We build unmanned aircraft to order, mostly for coastguards and fishery patrols, and each customer brings their own sensor. They now ask for a fixed-wing twin-boom drone that takes off and lands vertically on a small ship's deck, where there is no room for a catapult or a net.

1. It carries 6 kg of payload that looks or hangs down from the belly. Customers' mounts have four M4 screws on a 100 mm square.
2. It patrols for 5 hours at 100 km/h with that payload. The ship has petrol and mains power.
3. Take-off mass is 40 kg at most, with fuel and payload.
4. It can hover for 4 minutes in a flight. At sea level and full load, every lifting point can give at least 1.5 times its share of the weight.
5. If one motor stops in hover near the deck, the aircraft still comes down upright.
6. It takes a touchdown at 1.5 m/s on the deck, and 3.8 times its weight in turns and gusts.
7. Span is 4.1 m at most. For stowage it comes apart without tools, and no part is then larger than 2.5 x 1.5 x 0.9 m. Two people rig it in 10 minutes.
8. It lives in salt spray, rain and sun.
9. The crew can change a motor that gives lift on board with hand tools, without opening glued structure.
10. We expect to sell 40 a year. This is a premium product: customers pay for time on station and for getting the aircraft back. Tooling must still make sense at that number.
11. Our shop builds light airframes from plastics, plywood and machined metal. We can't laminate composites, and we won't buy steel moulds.

# The design

## What 40 kg and a ship's deck ask for

The weight is 392 N. Taking a lift-to-drag ratio of 10, patrol at 27.8 m/s needs 39 N x 27.8 = 1.1 kW of thrust power, or about 1.7 kW at the shaft. Hover needs several times that, but only for minutes.

The load cases are 3.8 g in flight (1,490 N of lift), and a touchdown at 1.5 m/s, which brings 0.5 x 40 x 1.5² = 45 J into the legs.

## Two power plants, eight rotors

| Choice | Taken | Alternative | Why it loses |
|---|---|---|---|
| Energy for patrol | 70 cc petrol twin, pusher propeller | Batteries | 1.7 kW x 5 h = 8.5 kWh; at 168 Wh/kg that is 51 kg of cells |
| Lift | Separate electric rotors | Tilting the engine's thrust | The pusher gives 150 N against 392 N |
| Rotors | Four coaxial pairs, 559 mm | Four single rotors of about 650 mm | The same lift, but one stopped motor leaves a corner with none |
| Large skins | Formed sheet, bonded as halves | Injection moulding | Needs steel moulds up to 1.2 m long for 40 sets a year |
| Legs | Solid glass rods that bend | Rigid legs with dampers | More pieces and seals in salt water |

The pairs sit on the booms, 1,100 mm apart and 935 mm fore and aft. Between the discs 376 mm stay free, so the 255 mm wing chord lies outside the downwash.

## Lift: torque, current and balance

At 7,000 rpm an upper rotor gives 107 N and the lower one, in its wake, 87 N. Eight give 776 N.

- **Torque.** Hover takes 3.1 N m x 392/776 = 1.6 N m on average at about 5,000 rpm, and 3.1 x 115/194 = 1.8 N m at the front. The motors are rated at 2 N m, with 3.1 peak. Their own bearings carry the thrust.
- **Packs.** That is 820 W a rotor, or about 82 A from each 44.4 V pack at 90% efficiency. Using 80% of 10 Ah gives 5.8 minutes.
- **Balance.** The packs lie in the nose to balance the engine. I estimate the empty centre of mass at x 847. Fuel at 872 and payload at 600 bring it to 813, so each front pair carries 115 N of its 194 N.

Lower blades bend up toward the boom, by an estimated 18 mm. Straight on the motor, the blade plane would be 17 mm from the boom's belly. A 15 mm spacer makes that 32 mm.

Each motor stands on a four-armed foot that drops through an 84 mm hole and screws to a square aluminium tube inside the boom. The motor comes out with the boom closed once its leads have slack and plugs, which the model lacks.

## Wing, tail and their joints

Span is 3.7 m and area 0.79 m². At 100 km/h and full mass the lift coefficient is 392 / (473 Pa x 0.79) = 1.05, which suits a 4% cambered section, 15.5% thick at the root; its margin to the stall in gusts has to be worked out.

Each outer panel slides a 24.9 mm carbon spar 250 mm into the 30 x 25 centre spar. A dowel sets the incidence, a sprung plunger catches a necked pin, and a five-pin plug mates on the way in. A button releases the panel.

At 3.8 g the joiner sees 234 N m / 885 mm³ = 264 MPa. The worst section is the centre spar at the front wing bolts, 85 mm from the middle: 554 N m / 1,372 mm³ = 404 MPa, without help from the skins or relief from the booms' weight.

The fins carry the tailplane between them. Six equal servos work ailerons, elevators and rudders at 1:1. An elevator half needs about 1.1 N m at 50 m/s (1,530 Pa x 0.025 m² x 0.05 m x 0.6), against 2 N m rated. A seventh servo works the throttle from the firewall; its ball links let the engine rock on its rubber mounts. The engine gives 5.5 N m at 8,500 rpm, or 4.9 kW, and its crankshaft bearings take the thrust.

## Legs that are their own springs

Each leg is a 14 mm glass rod, splayed 40° and free over 387 mm. With a modulus of 40 GPa, a quarter of the 45 J gives 461 N, 49 mm of stroke and 426 MPa. The rod bends only if its foot slides outward, so the feet are nylon. An aluminium bridge joins each pair of sockets, so the legs' moments meet there and the plywood frame takes only the weight. The propeller clears the floor by 151 mm with the legs unbent, and by about 100 mm at full stroke on four legs, or 82 mm on two, less what a tilted deck takes.

## What the main pieces are made of

| Pieces | Material | Process |
|---|---|---|
| Fuselage sides, boom shells, wing and tail skins (0.9 to 1.4 mm) | PC-ABS | Thermoformed on simple tools, routed |
| Saddle, junctions, fins, tips, covers, cowl, control surfaces | PA12 | Powder-printed as thin shells, rooms open for the powder |
| Frames, decks, ribs | Plywood, 3 to 6 mm | Laser-cut with tabs, varnished |
| Wing and tail cores | Rigid foam | Routed; they keep thin skins from buckling |
| Motor carriers, sockets, latch housings | Aluminium 6061 | Sawn and milled, anodised |
| Motor feet, plates, bridges | Aluminium 6061 | Laser-cut, anodised |
| Latch pins and plungers | Stainless 316 | Turned |
| Fuel tank | HDPE | Rotomoulded, 3 mm |

The main bought parts are motors, controllers, rotors, engine with generator, servos, packs, avionics, carbon tubes, leg rods and feet.

## Wiring, fuel, building and service

Each pack feeds one boom through a plug under the wing saddle. Leads run through the centre wing to a fused board in the boom, and pulling an external arming plug opens its main switch. A dead pack or blown fuse stops all four rotors on one side, which rolls the aircraft over in hover; each pack must instead feed one rotor of every pair, and that wiring isn't drawn yet. An upper rotor alone gives only 107 N of the 115 N that a front corner needs at full load, so stronger lift motors or a lower landing mass must be worked out with it. The generator and a small battery feed the avionics separately. The feed hose runs from the tank's stopper through filter and flow sensor to the engine; filler and vent sit in a belly cover.

Frames and decks are bonded into a skeleton, and the side shells close on it. The tank goes in from above, then the wing deck, legs and engine. The centre wing is built with its booms and held by four M6 bolts. Tailplane, outer panels, servos, motors, covers and propellers follow. With the wing and its deck off, the tank lifts out.

## Check against the brief

| Need | Verdict |
|---|---|
| 6 kg on four M4, 100 mm square | Mount met; 277 N at touchdown, and more with thicker leg rods, to be tested |
| 5 h at 100 km/h | To be tested: a full tank of 5.7 kg allows 1.14 kg/h, less what the mass limit takes off |
| 40 kg | Missed with a full tank: 28.0 + 5.7 + 6 = 39.7 kg leaves 0.3 kg for harness, glue and paint, and the copper of the packs' leads alone weighs 4.4 m x 75 g/m = 0.33 kg |
| 4 min hover | To be tested: 5.8 min by the sum above, 4.6 min with the smaller packs |
| 1.5 times the share of weight | Met by calculation: 194/115 = 1.69 at the front, the worst place |
| One lift motor stopped | To be tested: with 70 of the 87 N left at a front corner in use, the others balance 392 N at 159, 126 and 37 N, which keeps some reserve for control, but the hardest-worked motors then exceed their rated torque, so only for the landing |
| 1.5 m/s touchdown | Not shown: 426 MPa on four legs, but 602 MPa on two calls for thicker rods, then drop tests |
| 3.8 g | To be tested by static load, once the centre spar's supplier has given a compressive strength to set against 404 MPa |
| Span and stowage | Met: 3.70 m; largest part 2.20 x 1.29 x 0.76 m, blades turned lengthwise |
| Rigging in 10 min | To be tested |
| Salt, rain, sun | To be tested; the booms' cooling slots admit spray, so the controllers are sealed; the distribution boards are only cased, and must be sealed too |
| Motor change | To be tested: the foot's four screws come out from outside, but the leads need slack and in-line plugs |
| 40 a year, no laminating, no steel moulds | No laminating, no steel moulds: met by the processes above. Sense at 40 a year: open until the forming tools and the tank's mould are costed |

Mass is the weakest point. Each aircraft must be weighed, and any excess comes off the fuel. That would cost patrol time, so the packs must shrink to 8 Ah: this saves 0.2 x 5.3 = 1.1 kg and leaves 0.8 x 5.8 = 4.6 minutes of hover, but balance and peak current have to be worked out again, and harness, glue and paint weighed against the 0.3 + 1.1 = 1.4 kg then free. Formed plastic booms are also soft: I estimate 19 mm of bending at the tail under 108 N, the centre wing's twist comes on top of that, and flutter isn't worked out. It must be, with a vibration test on the ground, before the first flight; stiffer booms may cost mass. The model below has none of this paragraph's changes yet, and packs, their wiring, lift after a pack's failure, flutter, leg rods and landing rim hold up its release. If a rolling deck meets two legs first, each takes 652 N and 602 MPa, which leaves little in hand. A snapped leg tips the aircraft over with its rotors turning, so the rods must be thicker; their size has to be worked out with the sockets, as stiffer legs hit harder. Nylon feet slide on a wet deck, so the aircraft must be lashed down. Until then it can slide into the crew, so it must land inside a raised rim on the deck, lower than the propeller's clearance and wide enough for the scatter of landings and the spread of the feet, to be tested on a rolling deck. The crew must stay half a span outside the rim until every blade stands still.

design.py (build123d, millimetres) builds the pieces and their assembly, and ends with product, the parts list, where each made piece names the folder of its shop programs. Its other words: bodies: what moves as one, the first standing still; joins: how the copies of a body hold; joints: a tree, each at 0 in the pose drawn; stops: copies that meet at the end of a range; loops: pins that close a linkage; springs: their two ends; cables: drawn only; order: each copy with the way it comes from, and how far; show: about six seconds of the product at work; yearly: how many are made in a year; spec: the ratings, loads, sizes and flows of such a product; drives: what moves each axis; tools: tool points with their payload; balances: it walks, flies, swims or balances. Part 1 of 5:

FILE: design.py
"""Twin-boom VTOL drone. x runs aft from the nose, y to the right wing, z up from a datum under the keel."""

import math
from bisect import bisect
from functools import cache, partial
from itertools import accumulate

from build123d import *


# ---------------------------------------------------------------- sizes
SKIN, BOOM_SKIN, CENTRE_SKIN, WING_SKIN, GLUE, SEAM = 1.4, 1.2, 1.15, 0.9, 0.1, 0.4  # the centre wing's skin takes the booms' torsion
LINER, BOOM_LINER, WING_LINER = SKIN + GLUE, BOOM_SKIN + GLUE, WING_SKIN + GLUE  # where the faces lie that are bonded inside a skin
LAP, SPIGOT_WALL, PARTING = 14, 2, 0.075  # a bonded spigot's length and its wall where it carries a boom; half the bond line between two formed halves
# The sintered pieces are ribbed shells, whose rooms follow their outside and are open for the powder
SHELL, LIGHT_SHELL, END_WALL, HOLLOW = 1.5, 1.2, 2, (0.015, 0.94)  # the wall of saddle and junctions, and of fins, roots and tips; what is hollow of a chord
SIDES = (-1, 1)  # left, right
STANCE = 90  # the legs hold the datum so far above the floor
STRIP_W, STRIP_T = 20, 1  # a strip is bonded behind each long seam of fuselage and booms, and aligns the halves

# Bodies, row by row: x, half width, bottom, top, height of the widest line, fullness (2 is an ellipse)
FUSELAGE = ((0, 0, 240, 240, 240, 2), (10, 24, 212, 274, 240, 2), (60, 55, 188, 315, 245, 2.1), (160, 84, 175, 355, 252, 2.3),
            (285, 103, 168, 385, 262, 2.4), (420, 113, 165, 397, 272, 2.5), (620, 118, 164, 401, 285, 2.6), (960, 118, 164, 401, 285, 2.6),
            (1110, 114, 172, 400, 290, 2.6), (1260, 104, 188, 396, 290, 2.5), (1385, 86, 205, 379, 290, 2.3), (1495, 52, 240, 340, 290, 2))
CHEEKS = ((1305, 150, 247, 355, 300, 3), (1365, 156, 245, 357, 300, 3), (1420, 146, 250, 352, 300, 2.8), (1460, 112, 262, 339, 300, 2.4), (1486, 44, 284, 316, 300, 2))
SCOOP = ((1290, 24, 378, 425, 404, 2.6), (1360, 27, 364, 425, 398, 2.6), (1420, 25, 340, 398, 370, 2.4), (1478, 14, 318, 341, 330, 2))
BOOM_Y, BOOM_Z, BOOM_R = 550, 334, 65
BOOM_LOW, BOOM_TOP = BOOM_Z - BOOM_R, BOOM_Z + BOOM_R
BOOM_NOSE = ((190, 0, BOOM_Z, BOOM_Z, BOOM_Z, 2), *((x, r, BOOM_Z - r, BOOM_Z + r, BOOM_Z, 2) for x, r in ((200, 25), (238, 47), (295, 60), (360, BOOM_R), (700, BOOM_R))))
BOOM_REAR = (*((x, BOOM_R, BOOM_LOW, BOOM_TOP, BOOM_Z, 2) for x in (980, 1430)), (1550, 60, 279, BOOM_TOP, BOOM_Z, 2), (1680, 49, 296, BOOM_TOP, BOOM_Z, 2),
             (1780, 37, 312, 397, BOOM_Z, 2), (1870, 24, 329, 386, 352, 2), (1945, 4, 351, 361, 356, 2))

# Fuselage shell and covers
NOSE_CAP_END, COWL_X = 38, 1262
HATCH_SEAM = ((66, 291), (238, 335), (346, 349), (610, 354))  # x, z; the two hatches meet at the third point
BELLY_X, BELLY_Z = (430, 540, 676), 251
SADDLE_X, SADDLE_Z, SADDLE_Y = (702, 1042), 338, 150
SADDLE_RIB = (3.5, 346)  # a rib through each side's two bolts: its thickness and lower edge
SADDLE_SCREW, CHEEK_HOLE = (1016, 357), (1323, 295, 5)  # x, z of the screw in the saddle's tail; x, z and size of the hole behind each inlet's lip
SERVICE_X, SERVICE_Z, LOUVRE = (1100, 1225), 232, (44, 5, 14)  # the fuel bay's cover, and its slots' length, width and pitch
COVER_R, SILL_OUT, SILL_IN, SILL_T = 8.5, 12, 14, 2
HATCH_SCREWS = ((82, 303), (239, 341), (335, 354), (358, 355.5), (489, 358), (598, 360))  # x, z, on both sides
BELLY_SCREWS = tuple((x, BELLY_Z - 8) for x in (442, 528, 552, 664))
SERVICE_SCREWS = tuple((x, SERVICE_Z - 8) for x in (SERVICE_X[0] + 12, SERVICE_X[1] - 12))
COWL_SCREWS = tuple((COWL_X + 9, z) for z in (218, 305, 368))
COWL_OUTLET, DUCT_WALL = (1318, 1396, 72), 1.8  # round the muffler: from x, to x, half width
CYLINDER_OUTLET = (1326, 1386, 120)  # likewise under the cylinders, which rock on the engine's mounts
COWL_TIES, TIE_Y = {"keel": (1299, 1418, 1482), "crown": (1484,), "scoop": (1304, 1376)}, -9  # x of the screws that hold the halves together
WINDOW_X, WINDOW_D, WINDOW_T, WINDOW_Z = 604, 90, 2, 169  # the payload's window
SPOT, INSERT_DEPTH, BOSS_DEPTH = 0.2, 1.55, 8.5  # under the outer skin: screw seat, insert's top, boss's end
PROBE_Z, PROBE_D, PROBE_OUT = 212, 8, 204
SWITCHES = {"main switch": (420, 322), "ignition switch": (590, 322)}  # x, z on the right side
FITTINGS = {**SWITCHES, "filler": (1135, 200), "vent": (1178, 204)}  # these two sit in the nylon service cover, under the level of the cowl's inlets
VENT_MAST = 90  # it ends below and outboard of cowl and muffler
FITTING_D, PANEL_NUT, FITTING_BOSS = 12, (18, 6), 3  # M12 x 0.75; its nut across flats and thick; the service cover's wall under that nut

# Frames, decks and tank
PLY_THIN, PLY, PLY_THICK, TAB, TAB_PLAY = 3, 4, 6, 24, 0.15
NOSE_FRAME_X, LEG_FRAME_X, MAIN_FRAME_X, REAR_FRAME_X, FIREWALL_X = 188, 373, 690, 1048, 1245
NOSE_DECK_X, NOSE_DECK_Z, DECK_Z, TAB_Y, HARNESS_Z = 112, 268, 290, 40, 347
CRADLE_X, CRADLE_T, CRADLE_TOP, CRADLE_GRIP = (735, 935), 25, 300, 1
DRIP_TOP, DRAIN_AT, DRAIN = 196, (860, 15), (6, 4, 14)  # the drain tube's outside, bore and length
PAD, PAD_GAP = (90, 40, 15), 11  # pressed solid, a pad still keeps the tank off the bolts
TANK_X = (MAIN_FRAME_X + PLY_THICK + PAD_GAP, REAR_FRAME_X - PAD_GAP)
TANK_Z, TANK_W, TANK_R, TANK_EDGE, TANK_WALL = (174, SADDLE_Z - PLY_THICK - PAD_GAP), 186, (60, 20), 14, 3
NECK_X, NECK_H, STOPPER_D = 1004, 18, 25
RAIL_Y, RAIL_H, RAIL_T, DECK_X = TANK_W / 2 + 2, 24, 3, (712, 1032)  # with the wing and its deck off, the tank lifts out between the rails
DECK_SCREWS, DECK_WASHER = tuple((x, RAIL_Y + 6) for x in (765, 785, 805, 940, 980)), (9, 4.3, 0.8)
RAIL_RIBS, RIB_T, RIB_EDGE = DECK_SCREWS[:3], 4, ((99, 309), (104, 210))  # under the front screws, ribs run down the side and keep the rail from rolling; y, z of their edge
GROMMETS = {"fuel": (72, 262), "left spark": (-76, 324), "right spark": (76, 324), "generator": (-58, 358), "throttle": (58, 358), "sensors": (-42, 373)}  # y, z in the firewall
GROMMET = (14, 11.4, 10, 5)  # its rim, barb, groove and bore
WING_BOLTS = tuple((x, s * y) for x, y in ((785, RAIL_Y - 10), (960, 70)) for s in SIDES)  # the front pair carries the fuselage, so it stands close to the rails
SLEEVE_D, SLEEVE_BORE, SLEEVE_H, SLEEVE_FLANGE = 10, 6.6, 31, (13, 2)  # the bolts clamp through these, not through the nylon
WING_BOLT_Z = SADDLE_Z + SLEEVE_H
TRAY_X, TRAY, DAMPER_H, STANDOFF_H = 545, (180, 124, 1.5), 16, 8
DAMPERS = tuple((x, s * 54) for x in (490, 588) for s in SIDES)
PAYLOAD_X, PAYLOAD_PLATE, PAYLOAD_WINDOW, PAYLOAD_SQUARE = 600, (126, 170, 3), (74, 130), 100
PAYLOAD_BOLTS, CLINCH_HOLE = tuple((PAYLOAD_X + a * 28, s * 75) for a in SIDES for s in SIDES), 5.4
BOARD, BOARD_X, BOARD_HOLES = (116, 92, 1.6), TRAY_X + 26, (108, 84)
PILOT_X, PILOT, RADIO_AT, RADIO, REGULATOR_AT, REGULATOR = TRAY_X - 63, (45, 76, 20), (664, 44), (46, 80, 18), (664, -42), (50, 70, 24)
BOARD_PLUGS = {"battery": (-49, 25), "generator": (-49, -25), "autopilot": (-52, 0), "payload": (-2, -37), "radio": (16, 39), "ignition": (0, 39),
               "left wing": (46, -20), "right wing": (46, 20), "throttle": (22, -39), "monitor": (26, 0)}
BATTERY_X, BATTERY, CLAMP_WALL, CLAMP_SCREWS = 418, (48, 136, 25), 3, 156
STRAP_W, STRAP_T = 20, 1.5
COUPLING_AT, COUPLING = (756, 42), (30, 36, 14)  # the centre wing's plugs, on its deck

# The two lift packs lie one on the other in the nose, where they balance the engine
PACK, PACK_Z, STRAP_X = (168, 100, 72), 188, (240, 300)
PACK_X = NOSE_FRAME_X + PLY + 0.5 + PACK[0] / 2
PACK_PLUG, PACK_CONTACT, PACK_POLES = (26, 10, 14), (7, 10), (6, -6)  # plus and minus, about the middle of the pack's side
PACK_POLE_X = 54

# Plug-in landing legs
SOCKET, SOCKET_IN, SOCKET_DEPTH, BRIDGE_T = (20, 40, 65), 19, 50, 3
LEG_X = tuple(x + PLY_THICK + BRIDGE_T + SOCKET[0] / 2 for x in (LEG_FRAME_X, REAR_FRAME_X))
LEG_Y, LEG_Z, LEG_SPLAY = 97, 207, 40  # where a leg passes the skin
# Each leg is a spring of solid glass rod for a touchdown at 1.5 m/s. It bends only as its foot slides outward, so the feet are nylon; their scrub damps it
LEG_D, FERRULE_D, FERRULE_FLOOR, FOOT_R, LEG_SLOT = 14, 16, 5, 15, (30, 18)
LEG_LENGTH = (STANCE + LEG_Z - FOOT_R) / math.cos(math.radians(LEG_SPLAY))  # from the skin to the foot's centre
ROD_LENGTH = LEG_LENGTH + SOCKET_IN + SOCKET_DEPTH - FERRULE_FLOOR
SOCKET_BORE = FERRULE_D + 0.1  # the bore takes the leg's bending, the thread only its pull
SOCKET_BODY, SOCKET_EAR, SOCKET_WAIST = 22, 8, (16, 49, 6)  # the width round the bore; the ears' thickness; between the ears: from, to, corner radius
SOCKET_BOLTS = tuple((s * 14, along) for along in (8, 57) for s in SIDES)  # across and along the leg

# Wing: y, leading edge, trailing edge, thickness
WING_ROOT, WING_OUT = (645, 722, 977, 39.5), (1800, 796, 934, 17)
WING_TIP = ((1825, 810, 933, 14), (1842, 836, 931, 9.5), (1850, 875, 929, 4))
WING_Z, INCIDENCE, TRAILING_EDGE = 369, 1.5, 2 * WING_SKIN
CAMBER, SAG = 0.04, 0.625  # NACA 4415 at the root to 4412; the chord line lies that share of the camber under the wing's plane
SPAR_X, SPAR_Z, REAR_TUBE_X, REAR_TUBE_Z, CONDUIT_X, LEAD_X = 828, 2.5, 918, 0, 880, 760
SPAR_BOND = 0.18  # the bond line round a tube in a long sintered bore, which takes up the scatter of both
CENTRE_SPAR, REAR_TUBE = (30, 25), (12, 10)  # outside, bore
OUTER_SPARS = ((24.9, 20, 395, 1020), (19.8, 16, 960, 1240), (15.8, 12, 1180, 1460), (11.8, 10, 1400, 1730))  # outside as ground, bore, from y, to y
AILERON_Y, AILERON_X, AILERON_ARM_Y, AILERON_TILT = (1080, 1690), 906, 1409, 1.3  # its linkage follows the camber
ROOT_FLANGE, ROOT_DEPTH, PLUG_D, PLUG_COLLAR = 3, 40, 12, 6
LIGHT_AT, LIGHT = (848, 1818), (32, 20, 10)
STUB, BOOM_FLARE, SADDLE_FLARE = WING_ROOT[0] - BOOM_Y, 4.5, 5
RIB_WINDOWS = ((LEAD_X, 2, 28, 18), (CONDUIT_X, -2, 24, 16), (938, -2, 12, 6))  # for leads and powder, in the ribs of junctions and saddle: x, z, length, height

# Wing latch
LATCH_X, LATCH_Y, LATCH_Z, LATCH_LIFT = 792, 52, 4.5, 1.8
LATCH_BOX, LATCH_SCREW_Y, LATCH_SEAT = (10, -16, STUB - LATCH_Y, -13.8, 11.2), 25, 17.2  # half width, from y, to y, bottom, top
PIN_D, PIN_NECK, PLUNGER_D, PLUNGER_Z, BORE_FLOOR, SPRING_TOP = 8, 5, 12, (-10, 11.2), -11.8, -4.5
PIN_BORE, PLUNGER_R, SPRING = PIN_D + 0.1, PLUNGER_D / 2 - 0.03, (6, 0.6, 11)  # the spring's outside, wire and free length
BUTTON, BUTTON_PEG, PLUNGER_EYE = (18, 14, 18.5, 22), (5, 4), PIN_D + 0.8

# Booms
NODE_X, FIN_X = (660, 1005), 1680
NODE_RIB_Y, NODE_BED_Y = 60.5, 24  # a rib on each of the boom's walls; where the spars' sleeves begin
NODE_RINGS, NODE_RING_R = ((SPAR_X, WING_Z), (973, BOOM_TOP)), 56  # they keep the boom round under spar and trailing edge: x, top
ROTOR_X, ROTOR_D, MOTOR_HOLE = (425, 1360), 559, 84
ROTOR_PITCH = (203, 254)  # upper, lower: the lower rotor works in the upper one's wake
ROTOR_ANGLES = ((30, 30, 88, 96), (72, 60, 70, 70))  # left, right: front upper, front lower, rear upper, rear lower
FRONT_VENTS, REAR_VENTS = (495, 24, 4, 9, 14, 42), (1190, 18, 5, 7, 14, 36)  # first x, pitch, count, width, from y, to y
FORMER_X, FORMER_W, FORMER_SCREW = (-55, 82, 182), 10, 47  # from the rotor toward the wing; the screws' angle from upright
CARRIER, CARRIER_WALL, CARRIER_X = 50, 2, (-62, 189)
CARRIER_WINDOWS, FACE_WINDOWS = ((-47, 25), (34, 75), (89, 128), (136, 175)), ((-24, 24), (38, 76), (100, 164))  # in its sides, and above and below: from x, to x
FOOT_D, FOOT_ARM, FOOT_T, FOOT_SINK, FOOT_SCREWS = 48, 11, 4, 9.2, tuple((a * 31, s * 17) for a in SIDES for s in SIDES)
MOTOR_D, MOTOR_H, MOTOR_BOSS, MOTOR_CIRCLE, HUB_CIRCLE, HUB_H, CLAMP_T = 61, 40, 8, 30, 20, 10, 3
ROTOR_DROP, HUB_D, HUB_PILOT, PILOT_BORE = 15, 28, (4, 8), (4.1, 9)  # the lower blades bend up toward the boom, so they hang on spacers; diameter and length of a pilot and its hole
ESC_X, ESC_Y, ESC, ESC_EARS = 132, 19.5, (66, 38, 19), 76  # two side by side under each carrier
ESC_COVER, ESC_LOUVRE = (110, 58), (44, 8, 14)  # length and width; its slots' length, width and pitch
BAY_X, BAY, BAY_COVER, BAY_SCREWS = 752, (110, 86), (140, 98), 126  # the way to the distribution board
ARMING_X, ARMING_BOSS, DISTRIBUTOR, DISTRIBUTOR_SCREWS = 986, 10, (14, 56, 70), 72  # the arming plug lies clear of both rotor discs

# Tail: z, leading edge, trailing edge, thickness
FIN = ((254, 1802, 1990, 6), (265, 1784, 2000, 18), (360, 1730, 2000, 26), (609, 1803, 1963, 21))
FIN_RAKE, BEND_R = 5, 45  # the fin's lower edge rises aft
TAIL_Z, TAIL_Y = FIN[-1][0] + BEND_R, BOOM_Y - BEND_R
TAIL_SPAR_X, TAIL_CONDUIT_X, ELEVATOR_X = 1838, 1876, 1913
ELEVATOR_ARM_Y, FIN_WEB_X, TAIL_PLUG_D = 400, 1812, 7
RUDDER_X, RUDDER_Z, RUDDER_ARM_Z = 1920, 397, 418
TONGUE, TAIL_SCREW_X, TAIL_SCREW_Z, TAIL_SEAT = (1852, 60, 10, 25), (1833, 1871), 596, 9  # x, length, width, depth

# Servo linkage, about the servo's output: x toward the hinge, the arm along -z, the case toward -y
LINK, ARM, ARM_T, PIVOT_HOLE, HINGE_D, HINGE_GAP = 50, 18, 2, 2.53, 3, 4.5
HINGE_WALL = 0.5  # the hinge rods are hard-drawn tube
HINGE_BORE, BUSH, END_GAP = HINGE_D + 0.04, 6, 3  # the bearings are short and reamed; the middle hinge locates a surface, whose ends are free to grow
LEAD_WAY, PLUG_ROOM = 10, 30  # for the servo's plug: its way out of the pocket, and the room in which it lies
SERVO_CASE, SERVO_LUGS = (-9, 27, -39, -6, 7.5), ((9, -43), (21, 6))
SERVO_BAY, SERVO_SEAT, SERVO_CONDUIT, LUG_Y = (-13, 29, -49, 12), -9.2, 33.2, -24
REAR_SPAR = 10  # its aft face lies so far ahead of the hinge

# Engine; inside the cowl
CRANK_Z, BOBBIN_SQUARE, BOBBIN_H, ENGINE_PLATE_T, SPACER_H, ENGINE_SQUARE = 290, 90, 15, 5, 25, 66
BOBBIN_STUD, WAVE_T = 8, 0.5  # the wave washers, pressed flat
ENGINE_PLATE_X = FIREWALL_X + PLY_THICK + BOBBIN_H
ENGINE_X = ENGINE_PLATE_X + ENGINE_PLATE_T + SPACER_H
CYLINDER_X, CYLINDER_STAGGER, THROTTLE_Y, THROTTLE_Z = 60, 7, -22, 52
THROTTLE_LINK, THROTTLE_TILT, BRACKET_TENON = 70, 16, (-5, 368, 30, 8)  # the servo sits on the firewall, in the scoop's air; the tenon's y, z, width and height
BALL_D, BALL_Y, BALL_END, LINK_EYE = 5.5, 4, 6, (8.5, 3)  # ball links let the engine rock: the ball, its middle and end beside the arm; the eye's outside and width
PUSHER_X, PUSHER_D, PUSHER_PITCH, PUSHER_HUB, PUSHER_CIRCLE, PUSHER_ANGLE, CRUSH_T = 1508, 457, 457, 24, 29, 35, 5
CONE, CONE_BORE, CONE_POCKET = ((23, 0), (23, 8), (7, 34)), (10.2, 6), 10.5  # the starter cone's radii and heights; the pilot's hole; round the bolts' heads

CUT, KEEP = Mode.SUBTRACT, Mode.INTERSECT


# ---------------------------------------------------------------- places
def spot(point, axis):
    return Location(Plane(origin=point, z_dir=axis))


def sided(place, side):
    """A place on the right, or its twin on the left."""
    p, flip = Plane(place), lambda v: (v.X, side * v.Y, v.Z)
    return Location(Plane(flip(p.origin), x_dir=flip(p.x_dir), z_dir=flip(p.z_dir)))


def circle_of(d, count, start=45):
    return [Pos(d / 2 * math.cos(a), d / 2 * math.sin(a)) for a in (math.radians(start + 360 * k / count) for k in range(count))]


def square_of(size):
    return [(a * size / 2, b * size / 2) for a in SIDES for b in SIDES]


ALONG_X, ALONG_Y, FLIP = Rot(0, 90, 0), Rot(-90, 0, 0), Rot(180, 0, 0)  # turn a piece's z to +x, +y, -z
GROUND = Pos(0, 0, STANCE)
WING = Pos(SPAR_X, 0, WING_Z) * Rot(0, INCIDENCE, 0) * Pos(-SPAR_X, 0, 0)
LATCH = WING * Pos(LATCH_X, LATCH_Y, LATCH_Z)  # in a right-hand boom
ENGINE = Pos(ENGINE_X, 0, CRANK_Z)
AILERON_SERVO = Pos(AILERON_X, AILERON_ARM_Y, 0) * Rot(0, AILERON_TILT, 0) * Pos(-LINK, 0, 0)  # in the right wing
ELEVATOR_SERVO = Pos(ELEVATOR_X - LINK, ELEVATOR_ARM_Y, 0)  # in the tailplane's right half
RUDDER_SERVO = Pos(RUDDER_X - LINK, 0, RUDDER_ARM_Z) * ALONG_Y  # in the right fin
THROTTLE_SERVO = ENGINE * Pos(CYLINDER_X, THROTTLE_Y, THROTTLE_Z) * Rot(0, THROTTLE_TILT, 0) * Pos(-THROTTLE_LINK, 0, 0) * FLIP
LEG = Pos(0, LEG_Y, LEG_Z) * Rot(LEG_SPLAY, 0, 0)  # z runs up the right leg
FORMER_SPOTS, KEEL_SPOT = [Rot(s * FORMER_SCREW, 0, 0) * Pos(0, 0, BOOM_R) for s in SIDES], FLIP * Pos(0, 0, BOOM_R)


def rotor_station(k):
    """On the boom's axis at the front (0) or rear (1) rotors, with x toward the wing."""
    return Pos(ROTOR_X[k], 0, BOOM_Z) * Rot(0, 0, 180 * k)


# ---------------------------------------------------------------- plain features
def slab(x0, x1, y0=-2000, y1=2000, z0=-1000, z1=1000):
    return Solid.make_box(x1 - x0, y1 - y0, z1 - z0, Plane((x0, y0, z0)))


def peg(place, d, z0, z1):
    """A cylinder along the z of a place."""
    return place * Solid.make_cylinder(d / 2, z1 - z0, Plane((0, 0, z0)))


def funnel(place, d0, d1, z0, z1):
    """A cone along the z of a place, for a lead-in."""
    return place * Solid.make_cone(d0 / 2, d1 / 2, z1 - z0, Plane((0, 0, z0)))


def pad(x0, x1, y0, y1, z0, z1, r):
    """A block with round upright corners."""
    face = Face(Wire.make_polygon([(x0, y0, z0), (x1, y0, z0), (x1, y1, z0), (x0, y1, z0)]))
    return Solid.extrude(face.fillet_2d(r, face.vertices()), (0, 0, z1 - z0))


def mirrored(part):
    with BuildPart() as twin:
        mirror(part, about=Plane.XZ)
    return twin.part


# ---------------------------------------------------------------- sculpted bodies
def through(knots, values, u):
    """A smooth curve through the values that never overshoots them."""
    rates = [(b - a) / (q - p) for a, b, p, q in zip(values, values[1:], knots, knots[1:])]
    slopes = [rates[0], *(2 * p * q / (p + q) if p * q > 0 else 0 for p, q in zip(rates, rates[1:])), rates[-1]]
    k = min(max(bisect(knots, u) - 1, 0), len(rates) - 1)
    h = knots[k + 1] - knots[k]
    t = (u - knots[k]) / h
    return (1 + 2 * t) * (1 - t) ** 2 * values[k] + t * (1 - t) ** 2 * h * slopes[k] + t * t * (3 - 2 * t) * values[k + 1] + t * t * (t - 1) * h * slopes[k + 1]


def row_at(rows, x, wall=0.0):
    """Half width, bottom, top, widest line and fullness at x, one wall under the surface. A body that starts in a point has a round nose."""
    along = (lambda v: math.sqrt(max(v - rows[0][0], 0))) if rows[0][1] == 0 else (lambda v: v)
    knots, columns = [along(r[0]) for r in rows], list(zip(*rows))[1:]
    at = lambda v: [through(knots, c, along(v)) for c in columns]
    w, low, high, mid, n = at(x)
    if wall:
        ball = [(at(x + wall * math.sin(a)), wall * math.cos(a)) for a in map(math.radians, range(-87, 88, 3))]
        w, low, high = min(r[0] - c for r, c in ball), max(r[1] + c for r, c in ball), min(r[2] - c for r, c in ball)
    return w, low, high, mid, n


def arch(x, w, mid, high, n, count=12):
    """Half of a section, from side to side over its crown."""
    fine = [Vector(x, w * math.copysign(abs(math.cos(t)) ** (2 / n), math.cos(t)), mid + high * round(math.sin(t), 12) ** (2 / n)) for t in (k * math.pi / 180 for k in range(181))]
    run = [0, *accumulate((b - a).length for a, b in zip(fine, fine[1:]))]
    spots = [(bisect(run, s := run[-1] * k / count) - 1, s) for k in range(1, count)]
    points = [fine[0], *(fine[i] + (fine[i + 1] - fine[i]) * ((s - run[i]) / (run[i + 1] - run[i])) for i, s in spots), fine[-1]]
    ways = [Vector(0, 0, math.copysign(run[-1] / count, way * high)) for way in (1, -1)]
    return Edge.make_spline(points, ways, parameters=list(range(count + 1)), scale=False)


def steps(x0, x1, count, nose=0.0):
    """Stations from x0 to x1, which crowd together over the share of them that lies in a nose."""
    grade = lambda u: (u * u / (2 * nose) if u < nose else u - nose / 2) / (1 - nose / 2)
    return [x0 + (x1 - x0) * grade(k / (count - 1)) for k in range(count)]


def hull(rows, stations, wall=0.0, half=0):
    """A smooth body, or the room in it. half: 1 or -1 gives what lies above or below the widest line; a room reaches 6 past that line."""
    sections = []
    for x in stations:
        w, low, high, mid, n = row_at(rows, x, wall)
        mid += half * PARTING
        upper, lower = arch(x, w, mid, high - mid, n), arch(x, w, mid, low - mid, n)
        rim = [(x, -w, mid), *([(x, -w, mid - 6 * half), (x, w, mid - 6 * half)] if wall else []), (x, w, mid)]
        sections.append(Wire([upper if half > 0 else lower, *map(Edge.make_line, rim, rim[1:])] if half else [upper, lower]))
    return Solid.make_loft(sections)


@cache
def fuselage(wall=0.0):
    stations = steps(0.15, FUSELAGE[-1][0] + 3, 32, nose=0.3)
    return hull(FUSELAGE, stations[2:] if wall else stations, wall)


@cache
def fuselage_layer(outer, inner):
    """What lies between two depths under the fuselage's surface."""
    return fuselage(outer).cut(fuselage(inner)) if not outer else (fuselage(outer) & slab(20, FIREWALL_X + 60)).cut(fuselage(inner))


@cache
def skin_spot(x, z, side=1):
    """A place on the fuselage's surface, with z outward."""
    point, normal = max(fuselage().find_intersection_points(Axis((x, 0, z), (0, 1, 0))), key=lambda hit: hit[0].Y)
    return sided(spot(point, normal * math.copysign(1, normal.Y)), side)


def skin_spots(table):
    return [skin_spot(x, z, s) for x, z in table for s in SIDES]


@cache
def inside_at(plane_name, offset, depth=LINER):
    """The fuselage's inner outline on a plane across ("YZ") or along it ("XY")."""
    return (fuselage(depth) & Face.make_rect(4000, 4000, getattr(Plane, plane_name).offset(offset))).faces()[0]


@cache
def boom_nose(wall, half):
    return hull(BOOM_NOSE, steps(BOOM_NOSE[0][0] + wall + 0.15, NODE_X[0] + 25 + wall, 20, nose=0.75), wall, half)


@cache
def boom_rear(wall, half):
    return hull(BOOM_REAR, steps(NODE_X[1] - 25, FIN_X + 20, 19), wall, half)


def foil_line(y, le, te, thick, camber, face, inset=0.0, span=(0, 1)):
    """The upper (1) or lower (-1) line of a NACA four-digit section, an inset under its surface."""
    def point(u):
        s = u * u
        half = 5 * thick * (0.2969 * u - 0.126 * s - 0.3516 * s ** 2 + 0.2843 * s ** 3 - 0.1036 * s ** 4) + min(TRAILING_EDGE, thick / 5) / 2 * s
        return Vector(le + s * (te - le), y, camber * (te - le) * (1 - SAG - ((s - 0.4) / (0.4 if s < 0.4 else 0.6)) ** 2) + face * half)
    u0, u1 = map(math.sqrt, span)
    points = []
    for u in (u0 + (u1 - u0) * k / 14 for k in range(15)):
        along = (point(u + 1e-6) - point(u - 1e-6)).normalized()
        points.append(point(u) + Vector(along.Z, 0, -along.X) * (face * inset))
    if span[1] == 1:  # the trailing edge is trimmed square
        points[-1].X = te
    return Edge.make_spline(points, parameters=list(range(15)))


def closed(first, second):
    """Two lines that run side by side, joined at their ends."""
    ends = [Edge.make_line(first @ k, second @ k) for k in (1, 0) if (first @ k - second @ k).length > 1e-4]
    return Wire([first, ends[0], second, *ends[1:]])


def foil(y, le, te, thick, camber=0.0, inset=0.0, span=(0, 1)):
    return closed(*(foil_line(y, le, te, thick, camber, face, inset, span) for face in (1, -1)))


def wing_row(y):
    share = max(y - WING_ROOT[0], 0) / (WING_OUT[0] - WING_ROOT[0])
    return (y, *(a + (b - a) * share for a, b in zip(WING_ROOT[1:], WING_OUT[1:])), CAMBER)


def chord_z(y, le, te, thick, camber):
    return -SAG * camber * (te - le)


def chord_plane(row, y0, y1):
    """Where the upper and the lower skin meet."""
    z0, z1 = (chord_z(*row(y)) for y in (y0, y1))
    return Pos(0, y0, z0) * Rot(math.degrees(math.atan2(z1 - z0, y1 - y0)), 0, 0) * Pos(0, -y0, 0)


def skin_line(row, y, face, inset=0.0):
    """A skin's section, about its chord plane."""
    return foil_line(*row(y), face, inset).moved(Pos(0, 0, -chord_z(*row(y))))


def tail_row(y):
    return (y, *FIN[-1][1:], 0)


def fin_foil(z, le, te, thick, **how):
    return Pos(0, 0, z) * Rot(90, 0, 0) * foil(0, le, te, thick, **how)


def fin_row(z):
    share = (z - FIN[2][0]) / (FIN[3][0] - FIN[2][0])
    return (z, *(a + (b - a) * share for a, b in zip(FIN[2][1:], FIN[3][1:])))


def skin_of(row, y):
    return CENTRE_SKIN if row is wing_row and y < WING_ROOT[0] else WING_SKIN


def panel(row, y0, y1, inset=0.0, span=(0, 1)):
    """A stretch of wing or tailplane, or of the room in it."""
    return Solid.make_loft([foil(*row(y), inset, span) for y in (y0, y1)], ruled=True)


def lining(row, y0, y1):
    """What just fits between the skins."""
    return panel(row, y0, y1, skin_of(row, y0) + GLUE, (0, 0.9))


def flared_stub(reach, flat, flare, wall=0.0):
    """The wing where it crosses a body, or the room in it: it thickens from both ends into a fillet."""
    _, le, te, thick = WING_ROOT
    grown = lambda y: flare * math.sin(math.pi / 2 * min((reach - abs(y)) / (reach - flat), 1)) ** 2
    return Solid.make_loft([foil(y, le - 1.5 * grown(y), te + 2.5 * grown(y), thick + 2 * grown(y), CAMBER, wall, HOLLOW if wall else (0, 1)) for y in steps(-reach, reach, 13)])


def spigot_room(y0, y1, wall):
    """The room in what is bonded between the wing's skins."""
    return panel(wing_row, y0, y1, skin_of(wing_row, y0) + GLUE + wall, (0.02, 0.87))


def bed(x, z, d, y0, y1, low=-30):
    """A sleeve along the span for a tube or pin, and its web from low up to the skin."""
    return [peg(Pos(x, 0, z) * ALONG_Y, d + 2 * (SPAR_BOND + SHELL), y0, y1), slab(x - d / 8, x + d / 8, y0, y1, low, 50)]


def centre_spar_beds(y0, y1, low):
    return [*bed(SPAR_X, SPAR_Z, CENTRE_SPAR[0], y0, y1, low), *bed(REAR_TUBE_X, REAR_TUBE_Z, REAR_TUBE[0], y0, y1, low)]


def rib_window(x, z, length, height):
    return Pos(x, 0, z) * ALONG_Y * pad(-length / 2, length / 2, -height / 2, height / 2, -SADDLE_Y, SADDLE_Y, height / 2 - 1)


def spar_ways(y0, y1, spar_d, tube_d):
    return [peg(Pos(SPAR_X, 0, SPAR_Z) * ALONG_Y, spar_d, y0, y1), peg(Pos(REAR_TUBE_X, 0, REAR_TUBE_Z) * ALONG_Y, tube_d, y0, y1)]


def centre_spar_bores(y0, y1):
    return spar_ways(y0, y1, CENTRE_SPAR[0] + 2 * SPAR_BOND, REAR_TUBE[0] + 2 * SPAR_BOND)


# ---------------------------------------------------------------- fuselage shell and covers
def side_view(edges, corners, r):
    """An outline in the plane of symmetry, with some corners rounded, drawn out across the fuselage."""
    face = Face(Wire(edges))
    face = face.fillet_2d(r, [v for v in face.vertices() if any((Vector(v) - Vector(c)).length < 1e-3 for c in corners)])
    return Solid.extrude(face.moved(Pos(0, -200, 0)), (0, 400, 0))


def hatch_outline(grow):
    (x0, z0), (x1, z1), (x2, z2), (x3, z3) = HATCH_SEAM
    front, rear = (x0 - grow, 0, z0 - 1.4 * grow), (x3 + grow, 0, z3 - grow)
    rim = [(x2, 0, z2 - grow), rear, (x3 + grow, 0, 440), (x0 - grow, 0, 440), front]
    return side_view([Edge.make_three_point_arc(front, (x1, 0, z1 - grow), rim[0]), *map(Edge.make_line, rim, rim[1:])], [front, rear], COVER_R + max(grow, 0))


def square_outline(x0, x1, z, beyond, grow):
    z -= grow if beyond > z else -grow
    rim = [(x0 - grow, 0, z), (x1 + grow, 0, z), (x1 + grow, 0, beyond), (x0 - grow, 0, beyond)]
    return side_view(map(Edge.make_line, rim, rim[1:] + rim[:1]), rim[:2], COVER_R + max(grow, 0))


def belly_outline(grow):
    return square_outline(BELLY_X[0], BELLY_X[-1], BELLY_Z, 120, grow)


def service_outline(grow):
    return square_outline(*SERVICE_X, SERVICE_Z, 120, grow)


def saddle_outline(grow):
    return square_outline(*SADDLE_X, SADDLE_Z, 440, grow)


def screw_seats(spots):
    add([peg(p, 6.2, -SPOT, 3) for p in spots], mode=CUT)
    add([peg(p, 3.4, -3, 1) for p in spots], mode=CUT)


def insert_bosses(spots):
    add([peg(p, 9, -BOSS_DEPTH, -LINER - 0.8) for p in spots])
    add([peg(p, 4, -BOSS_DEPTH - 1, 1) for p in spots], mode=CUT)


def leg_slot(x):
    with BuildSketch(Plane.XZ.offset(-60)) as slot:
        with Locations((x, LEG_Z + 1)):
            SlotOverall(*LEG_SLOT)
    return Solid.extrude(slot.sketch.face(), (0, 70, 0))


@cache
def side_shell():
    with BuildPart() as shell:
        add(fuselage_layer(0, SKIN))
        add(slab(NOSE_CAP_END + GLUE, COWL_X, PARTING, 200), mode=KEEP)
        add([hatch_outline(SEAM), saddle_outline(SEAM), belly_outline(SEAM), service_outline(SEAM), *map(leg_slot, LEG_X)], mode=CUT)
    return shell.part


def drain_way():
    return peg(Pos(*DRAIN_AT), DRAIN[0] + 2 * GLUE, 150, 180)


def make_right_side():
    with BuildPart() as shell:
        add(side_shell())
        add([drain_way(), *(peg(skin_spot(*at), FITTING_D, -5, 5) for at in SWITCHES.values())], mode=CUT)
    return shell.part


def make_left_side():
    return mirrored(side_shell())


def seam_band(x0, x1, face):
    """What lies over the crown's (1) or the keel's (-1) seam."""
    return slab(x0, x1, -STRIP_W / 2, STRIP_W / 2, *sorted((270, 270 + face * 150)))


def make_nose_cap():
    probe = Pos(0, 0, PROBE_Z) * ALONG_X
    with BuildPart() as cap:
        add(fuselage() & slab(-1, NOSE_CAP_END))
        add(fuselage(LINER) & slab(NOSE_CAP_END - 1, NOSE_CAP_END + LAP))
        add((fuselage(LINER + SILL_T) & slab(14, NOSE_CAP_END + LAP + 1)).cut(peg(probe, PROBE_D + 5, 0, NOSE_CAP_END + LAP)), mode=CUT)
        add(peg(probe, PROBE_D + 2 * GLUE, -10, 80), mode=CUT)
    return cap.part


def make_keel_strip():
    with BuildPart() as strip:
        add(fuselage_layer(LINER, LINER + STRIP_T) & seam_band(NOSE_CAP_END + LAP + GLUE, NOSE_FRAME_X - GLUE, -1))
    return strip.part


def make_crown_strip():
    with BuildPart() as strip:
        add(fuselage_layer(LINER, LINER + STRIP_T) & seam_band(REAR_FRAME_X + PLY_THICK + GLUE, FIREWALL_X - GLUE, 1))
    return strip.part


@cache
def cover_blank(outline):
    return fuselage_layer(0, SKIN) & outline(0)


def cover(outline, x0, x1, screws):
    with BuildPart() as lid:
        add(cover_blank(outline))
        add(slab(x0 + SEAM / 2, x1 - SEAM / 2), mode=KEEP)
        screw_seats(skin_spots(screws))
    return lid.part


def make_front_hatch():
    return cover(hatch_outline, 0, HATCH_SEAM[2][0], HATCH_SCREWS[:3])


def make_rear_hatch():
    return cover(hatch_outline, HATCH_SEAM[2][0], MAIN_FRAME_X, HATCH_SCREWS[3:])


def make_front_belly_cover():
    return cover(belly_outline, 0, BELLY_X[1], BELLY_SCREWS[:2])


def make_rear_belly_cover():
    """A camera looks down through its window; a turret hangs out with this cover left off."""
    window = Pos(WINDOW_X, 0, WINDOW_Z)
    with BuildPart() as lid:
        add(cover(belly_outline, BELLY_X[1], MAIN_FRAME_X, BELLY_SCREWS[2:]))
        add(fuselage(SKIN / 2) & peg(window, WINDOW_D + 4, -10, WINDOW_T + 1))
        add([peg(window, WINDOW_D - 8, -10, 1), peg(window, WINDOW_D + 0.4, 0, 10)], mode=CUT)
    return lid.part


def make_payload_window():
    return tube(WINDOW_D, 0, WINDOW_T)


def louvres(x, size, count, z0, z1):
    """A row of slots across a cover, about x."""
    length, width, pitch = size
    with BuildSketch(Plane.XY.offset(z0)) as slots:
        with Locations((x, 0)), GridLocations(pitch, 0, count, 1):
            SlotOverall(length, width, rotation=90)
    extrude(slots.sketch, amount=z1 - z0, mode=CUT)


def make_service_cover():
    """Its slots drain and air the fuel bay."""
    with BuildPart() as lid:
        add(cover(service_outline, 0, FIREWALL_X, SERVICE_SCREWS))
        louvres(sum(SERVICE_X) / 2, LOUVRE, 5, 150, SERVICE_Z)
        fittings = [skin_spot(*FITTINGS[name]) for name in ("filler", "vent")]
        add([peg(p, 21, -FITTING_BOSS, -1) for p in fittings])
        add([peg(p, FITTING_D, -5, 5) for p in fittings], mode=CUT)
    return lid.part


@cache
def sill_blank(outline, face, strap_x=None):
    """A band under a cover's seam. Its tongues back the seam of the crown or keel, and the hatches meet on a strap."""
    opening = outline(-SILL_IN).cut(slab(strap_x - 6, strap_x + 18)) if strap_x else outline(-SILL_IN)
    return fuselage_layer(LINER, LINER + SILL_T) & outline(SILL_OUT).fuse(seam_band(LEG_FRAME_X, FIREWALL_X, face)).cut(opening)


def sill(blank, x0, x1, screws):
    with BuildPart() as band:
        add(blank)
        add(slab(x0, x1), mode=KEEP)
        insert_bosses(skin_spots(screws))
    return band.part


def make_front_sill():
    return sill(sill_blank(hatch_outline, 1, HATCH_SEAM[2][0]), 0, HATCH_SEAM[2][0] + 24, HATCH_SCREWS[:4])


def make_rear_sill():
    return sill(sill_blank(hatch_outline, 1, HATCH_SEAM[2][0]), HATCH_SEAM[2][0] + 24 + GLUE, MAIN_FRAME_X - GLUE, HATCH_SCREWS[4:])


def make_belly_sill():
    return sill(sill_blank(belly_outline, -1), LEG_FRAME_X + PLY_THICK + GLUE, MAIN_FRAME_X - GLUE, BELLY_SCREWS)


def make_service_sill():
    return sill(sill_blank(service_outline, -1), REAR_FRAME_X + PLY_THICK + GLUE, FIREWALL_X - GLUE, SERVICE_SCREWS)


def make_cowl_ring():
    with BuildPart() as ring:
        add(fuselage_layer(LINER, LINER + SILL_T))
        add(slab(FIREWALL_X + PLY_THICK, COWL_X + 18), mode=KEEP)
        insert_bosses(skin_spots(COWL_SCREWS))
    return ring.part


@cache
def duct(rows, wall=0.0):
    """A cheek or the scoop, or the room in it, which is open in front."""
    return hull(rows, steps(rows[0][0] - 0.5 * bool(wall), rows[-1][0] - 4 * bool(wall), 12), wall)


@cache
def cowl_ties():
    """For each screw along the cowl's seams: its place on the left half, the body that it sits in, and how much thicker the wall is there."""
    ties = []
    for where, xs in COWL_TIES.items():
        body, extra, up = (partial(duct, SCOOP), DUCT_WALL - SKIN, 1) if where == "scoop" else (fuselage, 0, 1 if where == "crown" else -1)
        for x in xs:
            point, normal = max(body().find_intersection_points(Axis((x, TIE_Y, CRANK_Z), (0, 0, 1))), key=lambda hit: up * hit[0].Z)
            ties.append((spot(point, normal * math.copysign(1, up * normal.Z)) * Pos(0, 0, -extra), body, extra))
    return ties


@cache
def cowl_half():
    with BuildPart() as cowl:
        add(fuselage() & slab(COWL_X + SEAM, FUSELAGE[-1][0]))
        for rows in (CHEEKS, SCOOP):
            add(duct(rows))
        add(slab(0, 2000, SEAM / 2, 200), mode=KEEP)
        add(fuselage(SKIN), mode=CUT)
        for rows in (CHEEKS, SCOOP):
            add(duct(rows, DUCT_WALL), mode=CUT)
        for (x0, x1, y), top in ((COWL_OUTLET, 243), (CYLINDER_OUTLET, 270)):
            add(pad(x0, x1, -y, y, 150, top, 16), mode=CUT)
        add(peg(Pos(CHEEK_HOLE[0], 0, CHEEK_HOLE[1]) * ALONG_Y, CHEEK_HOLE[2], 130, 200), mode=CUT)
        screw_seats([skin_spot(*at) for at in COWL_SCREWS])
    return cowl.part


def make_right_cowl():
    """Its tongues reach under the left half."""
    with BuildPart() as cowl:
        add(cowl_half())
        for place, body, extra in cowl_ties():
            x, _, z = place.position
            tongue_box = slab(x - 8, x + 8, TIE_Y - 6, 10, z - 12, z + 12)
            lap = (body(LINER + extra) & tongue_box).fuse(body(SKIN / 2) & tongue_box & slab(0, 2000, y0=1))
            add(lap.cut(body(LINER + extra + SILL_T)))
        insert_bosses([place for place, *_ in cowl_ties()])
    return cowl.part


def make_left_cowl():
    with BuildPart() as cowl:
        mirror(cowl_half(), about=Plane.XZ)
        screw_seats([place for place, *_ in cowl_ties()])
    return cowl.part


def saddle_spots():
    return [p * Pos(0, 0, SKIN - SHELL) for p in skin_spots([SADDLE_SCREW])]


def make_saddle_bow():
    """It stands on the wing deck, and the saddle's thin tail is screwed to it."""
    x, depth = SADDLE_SCREW[0], SHELL + GLUE
    with BuildPart() as bow:
        add(fuselage(depth) & slab(x - 6, x + 6, z0=SADDLE_Z))
        add(fuselage(depth + SILL_T).cut(*(slab(x - 7, x + 7, *sorted((s * RAIL_Y, s * 130)), SADDLE_Z - 1, SADDLE_Z + SILL_T) for s in SIDES)), mode=CUT)
        insert_bosses(saddle_spots())
    return bow.part


def saddle_rib(side):
    """It leads one side's bolts into both spars."""
    (x0, y0), (x1, y1) = (bolt for bolt in WING_BOLTS if side * bolt[1] > 0)
    thick, low = SADDLE_RIB
    place = Location(Plane((x0, y0, 0), x_dir=(x1 - x0, y1 - y0, 0), z_dir=(0, 0, 1)))
    return (place * slab(0, math.hypot(x1 - x0, y1 - y0), -thick / 2, thick / 2, low, 420)).cut(WING * rib_window(*RIB_WINDOWS[1]))

def make_wing_saddle():
    reach, neck = SADDLE_Y + LAP, SADDLE_Y - 4
    frame = [*(peg(Pos(x, y), 18, 300, 420) for x, y in WING_BOLTS), *map(saddle_rib, SIDES)]
    hanging, standing = ([WING * part for part in centre_spar_beds(-reach - 2, reach + 2, low)] for low in (0, -30))
    with BuildPart() as saddle:
        add(fuselage() & saddle_outline(0))
        add(WING * flared_stub(SADDLE_Y, 70, SADDLE_FLARE))
        add([WING * lining(wing_row, y, y + LAP + 1) for y in (-reach, SADDLE_Y - 1)])
        add((fuselage(SHELL) & slab(SADDLE_X[0] - 5, SADDLE_X[1] + 5, z0=330)).cut(*frame, *hanging), mode=CUT)
        add((WING * flared_stub(SADDLE_Y, 70, SADDLE_FLARE, SHELL) & slab(0, 2000, -neck, neck)).cut(*frame, *standing), mode=CUT)
        add([(WING * spigot_room(y, y + reach - neck + 2, SPIGOT_WALL)).cut(*standing) for y in (-reach - 1, neck - 1)], mode=CUT)
        add([WING * w for w in centre_spar_bores(-reach - 1, reach + 1)], mode=CUT)
        add([peg(Pos(x, y), SLEEVE_D + GLUE, 300, 420) for x, y in WING_BOLTS], mode=CUT)
        add([peg(Pos(x, y), SLEEVE_FLANGE[0] + 0.4, WING_BOLT_Z - SLEEVE_FLANGE[1], 420) for x, y in WING_BOLTS], mode=CUT)
        screw_seats(saddle_spots())
    return saddle.part


# ---------------------------------------------------------------- frames and decks
def tabs(x0, x1, z0, z1, play=0.0):
    return [slab(x0 - play, x1 + play, s * TAB_Y - TAB / 2 - play, s * TAB_Y + TAB / 2 + play, z0 - play, z1 + play) for s in SIDES]


def windows(plane, *sizes):
    """Rounded windows through a plate: centre u, centre v, length, height."""
    with BuildSketch(plane) as cutouts:
        for u, v, length, height in sizes:
            with Locations((u, v)):
                RectangleRounded(length, height, min(length, height, 24) / 2 - 0.5)
    extrude(cutouts.sketch, amount=10, both=True, mode=CUT)


def socket_bolts(x, side):
    """The bolts of a leg's socket, on the frame's front face."""
    return [sided(Pos(x - SOCKET[0] / 2 - BRIDGE_T - PLY_THICK, 0, 0) * LEG * Pos(0, across, SOCKET_IN + along) * Rot(0, -90, 0), side) for across, along in SOCKET_BOLTS]


def make_nose_frame():
    """The packs' front stop."""
    with BuildPart() as frame:
        extrude(inside_at("YZ", NOSE_FRAME_X), amount=PLY, dir=(1, 0, 0))
        add(slab(0, 2000, z1=NOSE_DECK_Z + 8), mode=KEEP)
        add(tabs(NOSE_FRAME_X, NOSE_FRAME_X + PLY, NOSE_DECK_Z - PLY, NOSE_DECK_Z, TAB_PLAY), mode=CUT)
        windows(Plane.YZ.offset(NOSE_FRAME_X), (0, 226, 76, 48))
    return frame.part


def make_nose_deck():
    with BuildPart() as deck:
        extrude(inside_at("XY", NOSE_DECK_Z), amount=PLY, dir=(0, 0, -1))
        add(slab(NOSE_DECK_X, NOSE_FRAME_X), mode=KEEP)
        add(tabs(NOSE_FRAME_X, NOSE_FRAME_X + PLY, NOSE_DECK_Z - PLY, NOSE_DECK_Z))
    return deck.part


def make_battery_tray():
    """Bonded on the keel, whose seam it backs. Its rear wall keeps the packs off the legs' bolts."""
    x0, x1, w = NOSE_FRAME_X + PLY + GLUE, PACK_X + PACK[0] / 2 + 0.5, PACK[1] / 2
    with BuildPart() as tray:
        add([slab(x, x + 2, -w, w, 150, PACK_Z) for x in (x0, *(x + s * (STRAP_W / 2 + 3) - 1 for x in STRAP_X for s in SIDES))])
        add([slab(x0, x1, -w, w, PACK_Z - 2, PACK_Z), slab(x1, x1 + 2, -w, w, 150, DECK_Z - 6), slab(x1 + 1, LEG_FRAME_X - GLUE, -2, 2, 150, DECK_Z - 6)])
        add(fuselage(LINER), mode=KEEP)
        add(fuselage_layer(LINER, LINER + STRIP_T) & seam_band(x0, LEG_FRAME_X - GLUE, -1))
        add([pad(a, b, -36, 36, PACK_Z - 3, PACK_Z + 1, 6) for a, b in ((x0 + 8, STRAP_X[0] - 18), (STRAP_X[0] + 18, STRAP_X[1] - 18), (STRAP_X[1] + 18, x1 - 8))], mode=CUT)
    return tray.part


def make_leg_frame():
    with BuildPart() as frame:
        extrude(inside_at("YZ", LEG_FRAME_X), amount=PLY_THICK, dir=(1, 0, 0))
        add(slab(0, 2000, z1=DECK_Z - PLY), mode=KEEP)
        add(tabs(LEG_FRAME_X, LEG_FRAME_X + PLY_THICK, DECK_Z - PLY, DECK_Z))
        windows(Plane.YZ.offset(LEG_FRAME_X), (0, 256, 44, 36))
        add([peg(p, 5.5, -10, 1) for s in SIDES for p in socket_bolts(LEG_X[0], s)], mode=CUT)
    return frame.part


def make_main_frame():
    x0, x1 = MAIN_FRAME_X, MAIN_FRAME_X + PLY_THICK
    with BuildPart() as frame:
        extrude(inside_at("YZ", x0), amount=PLY_THICK, dir=(1, 0, 0))
        add(tabs(x0, x1, DECK_Z - PLY, DECK_Z, TAB_PLAY), mode=CUT)
        windows(Plane.YZ.offset(x0), (0, 361, 140, 42), (0, 314, 170, 26), *((s * 76, 247, 40, 56) for s in SIDES))
    return frame.part


def make_rear_frame():
    x0, x1 = REAR_FRAME_X, REAR_FRAME_X + PLY_THICK
    with BuildPart() as frame:
        extrude(inside_at("YZ", x1), amount=PLY_THICK, dir=(-1, 0, 0))
        add(tabs(x0, x1, DECK_Z - PLY, DECK_Z, TAB_PLAY), mode=CUT)
        windows(Plane.YZ.offset(x0), (0, 361, 140, 42), (0, 315, 160, 26))
        add([peg(p, 5.5, -10, 1) for s in SIDES for p in socket_bolts(LEG_X[1], s)], mode=CUT)
    return frame.part


def bracket_tenon(play):
    y, z, width, height = BRACKET_TENON
    return slab(FIREWALL_X - play, FIREWALL_X + PLY_THICK + play, y - width / 2 - play, y + width / 2 + play, z - height / 2 - play, z + height / 2 + play)


def make_firewall():
    x0, x1 = FIREWALL_X, FIREWALL_X + PLY_THICK
    with BuildPart() as frame:
        extrude(inside_at("YZ", x1), amount=PLY_THICK, dir=(-1, 0, 0))
        add([*tabs(x0, x1, DECK_Z - PLY, DECK_Z, TAB_PLAY), bracket_tenon(TAB_PLAY)], mode=CUT)
        add([peg(Pos(0, y, z) * ALONG_X, GROMMET[2], x0, x1) for y, z in GROMMETS.values()], mode=CUT)
        add([peg(Pos(0, y, CRANK_Z + z) * ALONG_X, 6.25, x0, x1) for y, z in square_of(BOBBIN_SQUARE)], mode=CUT)
    return frame.part


CLAMP_SPOTS = [Pos(BATTERY_X, s * CLAMP_SCREWS / 2, DECK_Z) for s in SIDES]
PAYLOAD_SPOTS = [Pos(PAYLOAD_X + x, y, DECK_Z - PLY) for x, y in square_of(PAYLOAD_SQUARE)]


def make_equipment_deck():
    z0 = DECK_Z - PLY
    with BuildPart() as deck:
        extrude(inside_at("XY", DECK_Z), amount=PLY, dir=(0, 0, -1))
        add(slab(LEG_FRAME_X - 7, MAIN_FRAME_X), mode=KEEP)
        add(tabs(MAIN_FRAME_X, MAIN_FRAME_X + PLY_THICK, z0, DECK_Z))
        add(tabs(LEG_FRAME_X, LEG_FRAME_X + PLY_THICK, z0, DECK_Z, TAB_PLAY), mode=CUT)
        windows(Plane.XY.offset(DECK_Z), (490, 0, 70, 76), (PAYLOAD_X, 0, 64, 76), *((490, s * 87, 70, 24) for s in SIDES))
        add([peg(p, 5, -PLY, 0) for p in (*CLAMP_SPOTS, *(Pos(x, y, DECK_Z) for x, y in (*DAMPERS, *PAYLOAD_BOLTS)))], mode=CUT)
        add([peg(p, 10, 0, PLY) for p in PAYLOAD_SPOTS], mode=CUT)  # room for the payload's nuts and screw tips
    return deck.part


def make_wing_deck():
    z0 = SADDLE_Z - PLY_THICK
    with BuildPart() as deck:
        extrude(inside_at("XY", SADDLE_Z + 2), amount=PLY_THICK + 2, dir=(0, 0, -1))
        add(slab(*DECK_X, z1=SADDLE_Z), mode=KEEP)
        windows(Plane.XY.offset(SADDLE_Z), (865, 0, 100, 130), (DECK_X[1], 0, 2 * (DECK_X[1] - NECK_X + 22), 44))
        add([peg(Pos(x, y), 7.5, z0, SADDLE_Z) for x, y in WING_BOLTS], mode=CUT)
        add([peg(Pos(x, s * y), 4.5, z0, SADDLE_Z) for x, y in DECK_SCREWS for s in SIDES], mode=CUT)
    return deck.part


@cache
def make_right_deck_rail():
    x0, x1, top = MAIN_FRAME_X + PLY_THICK + GLUE, REAR_FRAME_X - GLUE, SADDLE_Z - PLY_THICK
    with BuildPart() as rail:
        add(slab(x0, x1, RAIL_Y, 130, top - RAIL_T, top))
        with BuildSketch(*(Plane.YZ.offset(x) for x, _ in DECK_SCREWS)):
            Polygon((RAIL_Y, top), (RAIL_Y, top - 11), (112, top - RAIL_H), (130, top - RAIL_H), (130, top), align=None)
        extrude(amount=6, both=True)
        with BuildSketch(*(Plane.YZ.offset(x) for x, _ in RAIL_RIBS)):
            Polygon((RAIL_Y, top), (RAIL_Y, top - 11), *RIB_EDGE, (130, RIB_EDGE[-1][1]), (130, top), align=None)
        extrude(amount=RIB_T / 2, both=True)
        add(slab(x0, x1, RAIL_Y, 130, top - RAIL_H, top).cut(fuselage(LINER + 1.5)))
        add(fuselage(LINER), mode=KEEP)
        add([peg(Pos(x, y), 5, top - 10, top) for x, y in DECK_SCREWS], mode=CUT)
    return rail.part


def make_left_deck_rail():
    return mirrored(make_right_deck_rail())


def make_engine_shelf():
    """It ties firewall and rear legs to both sides, and parts the ignition above from filter and filler below."""
    x0, z0 = REAR_FRAME_X + PLY_THICK, DECK_Z - PLY
    with BuildPart() as shelf:
        extrude(inside_at("XY", DECK_Z), amount=PLY, dir=(0, 0, -1))
        add(slab(x0, FIREWALL_X), mode=KEEP)
        add([*tabs(REAR_FRAME_X, x0, z0, DECK_Z), *tabs(FIREWALL_X, FIREWALL_X + PLY_THICK, z0, DECK_Z)])
        windows(Plane.XY.offset(DECK_Z), (1126, -14, 90, 126))  # for a hand
    return shelf.part


def tank_section(x, inset):
    with BuildSketch(Plane.YZ.offset(x)) as outline:
        with Locations((0, sum(TANK_Z) / 2)):
            Rectangle(TANK_W - 2 * inset, TANK_Z[1] - TANK_Z[0] - 2 * inset)
        fillet(outline.vertices().group_by(Axis.Y)[0], TANK_R[0] - inset)
        fillet(outline.vertices().group_by(Axis.Y)[-1], TANK_R[1] - inset)
    return outline.sketch


def make_drip_tray():
    """It backs the keel's seam, and leads spilt petrol to the drain."""
    with BuildPart() as tray:
        add(fuselage_layer(LINER, LINER + STRIP_T) & slab(MAIN_FRAME_X + PLY_THICK + GLUE, REAR_FRAME_X - GLUE, z1=DRIP_TOP))
        add(drain_way(), mode=CUT)
    return tray.part


def make_tank_cradle():
    x = CRADLE_X[0]
    with BuildPart() as cradle:
        extrude(inside_at("YZ", x, LINER + STRIP_T), amount=CRADLE_T, dir=(1, 0, 0))
        add(slab(0, 2000, z1=CRADLE_TOP), mode=KEEP)
        extrude(tank_section(x, CRADLE_GRIP), amount=CRADLE_T, mode=CUT)
    return cradle.part


def tank_body(inset):
    with BuildPart() as body:
        extrude(tank_section(TANK_X[0] + inset, inset), amount=TANK_X[1] - TANK_X[0] - 2 * inset)
        fillet(body.faces().filter_by(Plane.YZ).edges(), TANK_EDGE - inset)
        add(peg(Pos(NECK_X, 0, TANK_Z[1]), STOPPER_D + 2 * (TANK_WALL - inset), -10, NECK_H + 2 * TANK_WALL - inset))  # its cap is cut off
        fillet([e for e in body.edges().filter_by(GeomType.CIRCLE) if (e.arc_center - Vector(NECK_X, 0, TANK_Z[1] - inset)).length < 1e-3], 1 + inset)
    return body.part


def make_fuel_tank():
    with BuildPart() as tank:
        add(tank_body(0))
        add(tank_body(TANK_WALL), mode=CUT)
        add(slab(0, 2000, z1=TANK_Z[1] + NECK_H), mode=KEEP)
    return tank.part


def make_tank_pad():
    with BuildPart() as foam:
        with BuildSketch():
            RectangleRounded(*PAD[:2], 5)
        extrude(amount=PAD[2])
    return foam.part


def make_battery_clamp():
    """A bridge along the avionics battery, with a spine that hooks over its sides."""
    (length, width, height), t = BATTERY, CLAMP_WALL
    with BuildPart() as clamp:
        with BuildSketch():
            RectangleRounded(20, CLAMP_SCREWS + 12, 5)
            with Locations(*((0, s * CLAMP_SCREWS / 2) for s in SIDES)):
                Circle(2.25, mode=CUT)
        extrude(amount=t)
        Box(20, width + 2 * t, height + t, align=(Align.CENTER, Align.CENTER, Align.MIN))
        with Locations((0, 0, height + t)):
            Box(length + 2 * t, 16, 12, align=(Align.CENTER, Align.CENTER, Align.MAX))
        Box(length + 0.6, width + 0.6, height, align=(Align.CENTER, Align.CENTER, Align.MIN), mode=CUT)
    return clamp.part


def make_payload_plate():
    with BuildPart() as plate:
        with BuildSketch():
            RectangleRounded(*PAYLOAD_PLATE[:2], 10)
            RectangleRounded(*PAYLOAD_WINDOW, 11.5, mode=CUT)
            with Locations(*square_of(PAYLOAD_SQUARE)):
                Circle(CLINCH_HOLE / 2, mode=CUT)  # self-clinching nuts M4
            with Locations(*((x - PAYLOAD_X, y) for x, y in PAYLOAD_BOLTS)):
                Circle(2.25, mode=CUT)
        extrude(amount=PAYLOAD_PLATE[2])
    return plate.part


def board_holes():
    return [(a * BOARD_HOLES[0] / 2, b * BOARD_HOLES[1] / 2) for a in SIDES for b in SIDES]


def make_avionics_tray():
    with BuildPart() as tray:
        with BuildSketch():
            RectangleRounded(*TRAY[:2], 10)
            with Locations((BOARD_X - TRAY_X, 0)):
                RectangleRounded(90, 66, 8, mode=CUT)
                with Locations(*board_holes()):
                    Circle(2.1, mode=CUT)  # self-clinching standoffs
            with Locations(*((x - TRAY_X, y) for x, y in DAMPERS)):
                Circle(2.25, mode=CUT)
        extrude(amount=TRAY[2])
    return tray.part


def make_power_board():
    with BuildPart() as board:
        with BuildSketch():
            Rectangle(*BOARD[:2])
            with Locations(*board_holes()):
                Circle(1.6, mode=CUT)
        extrude(amount=BOARD[2])
    return board.part
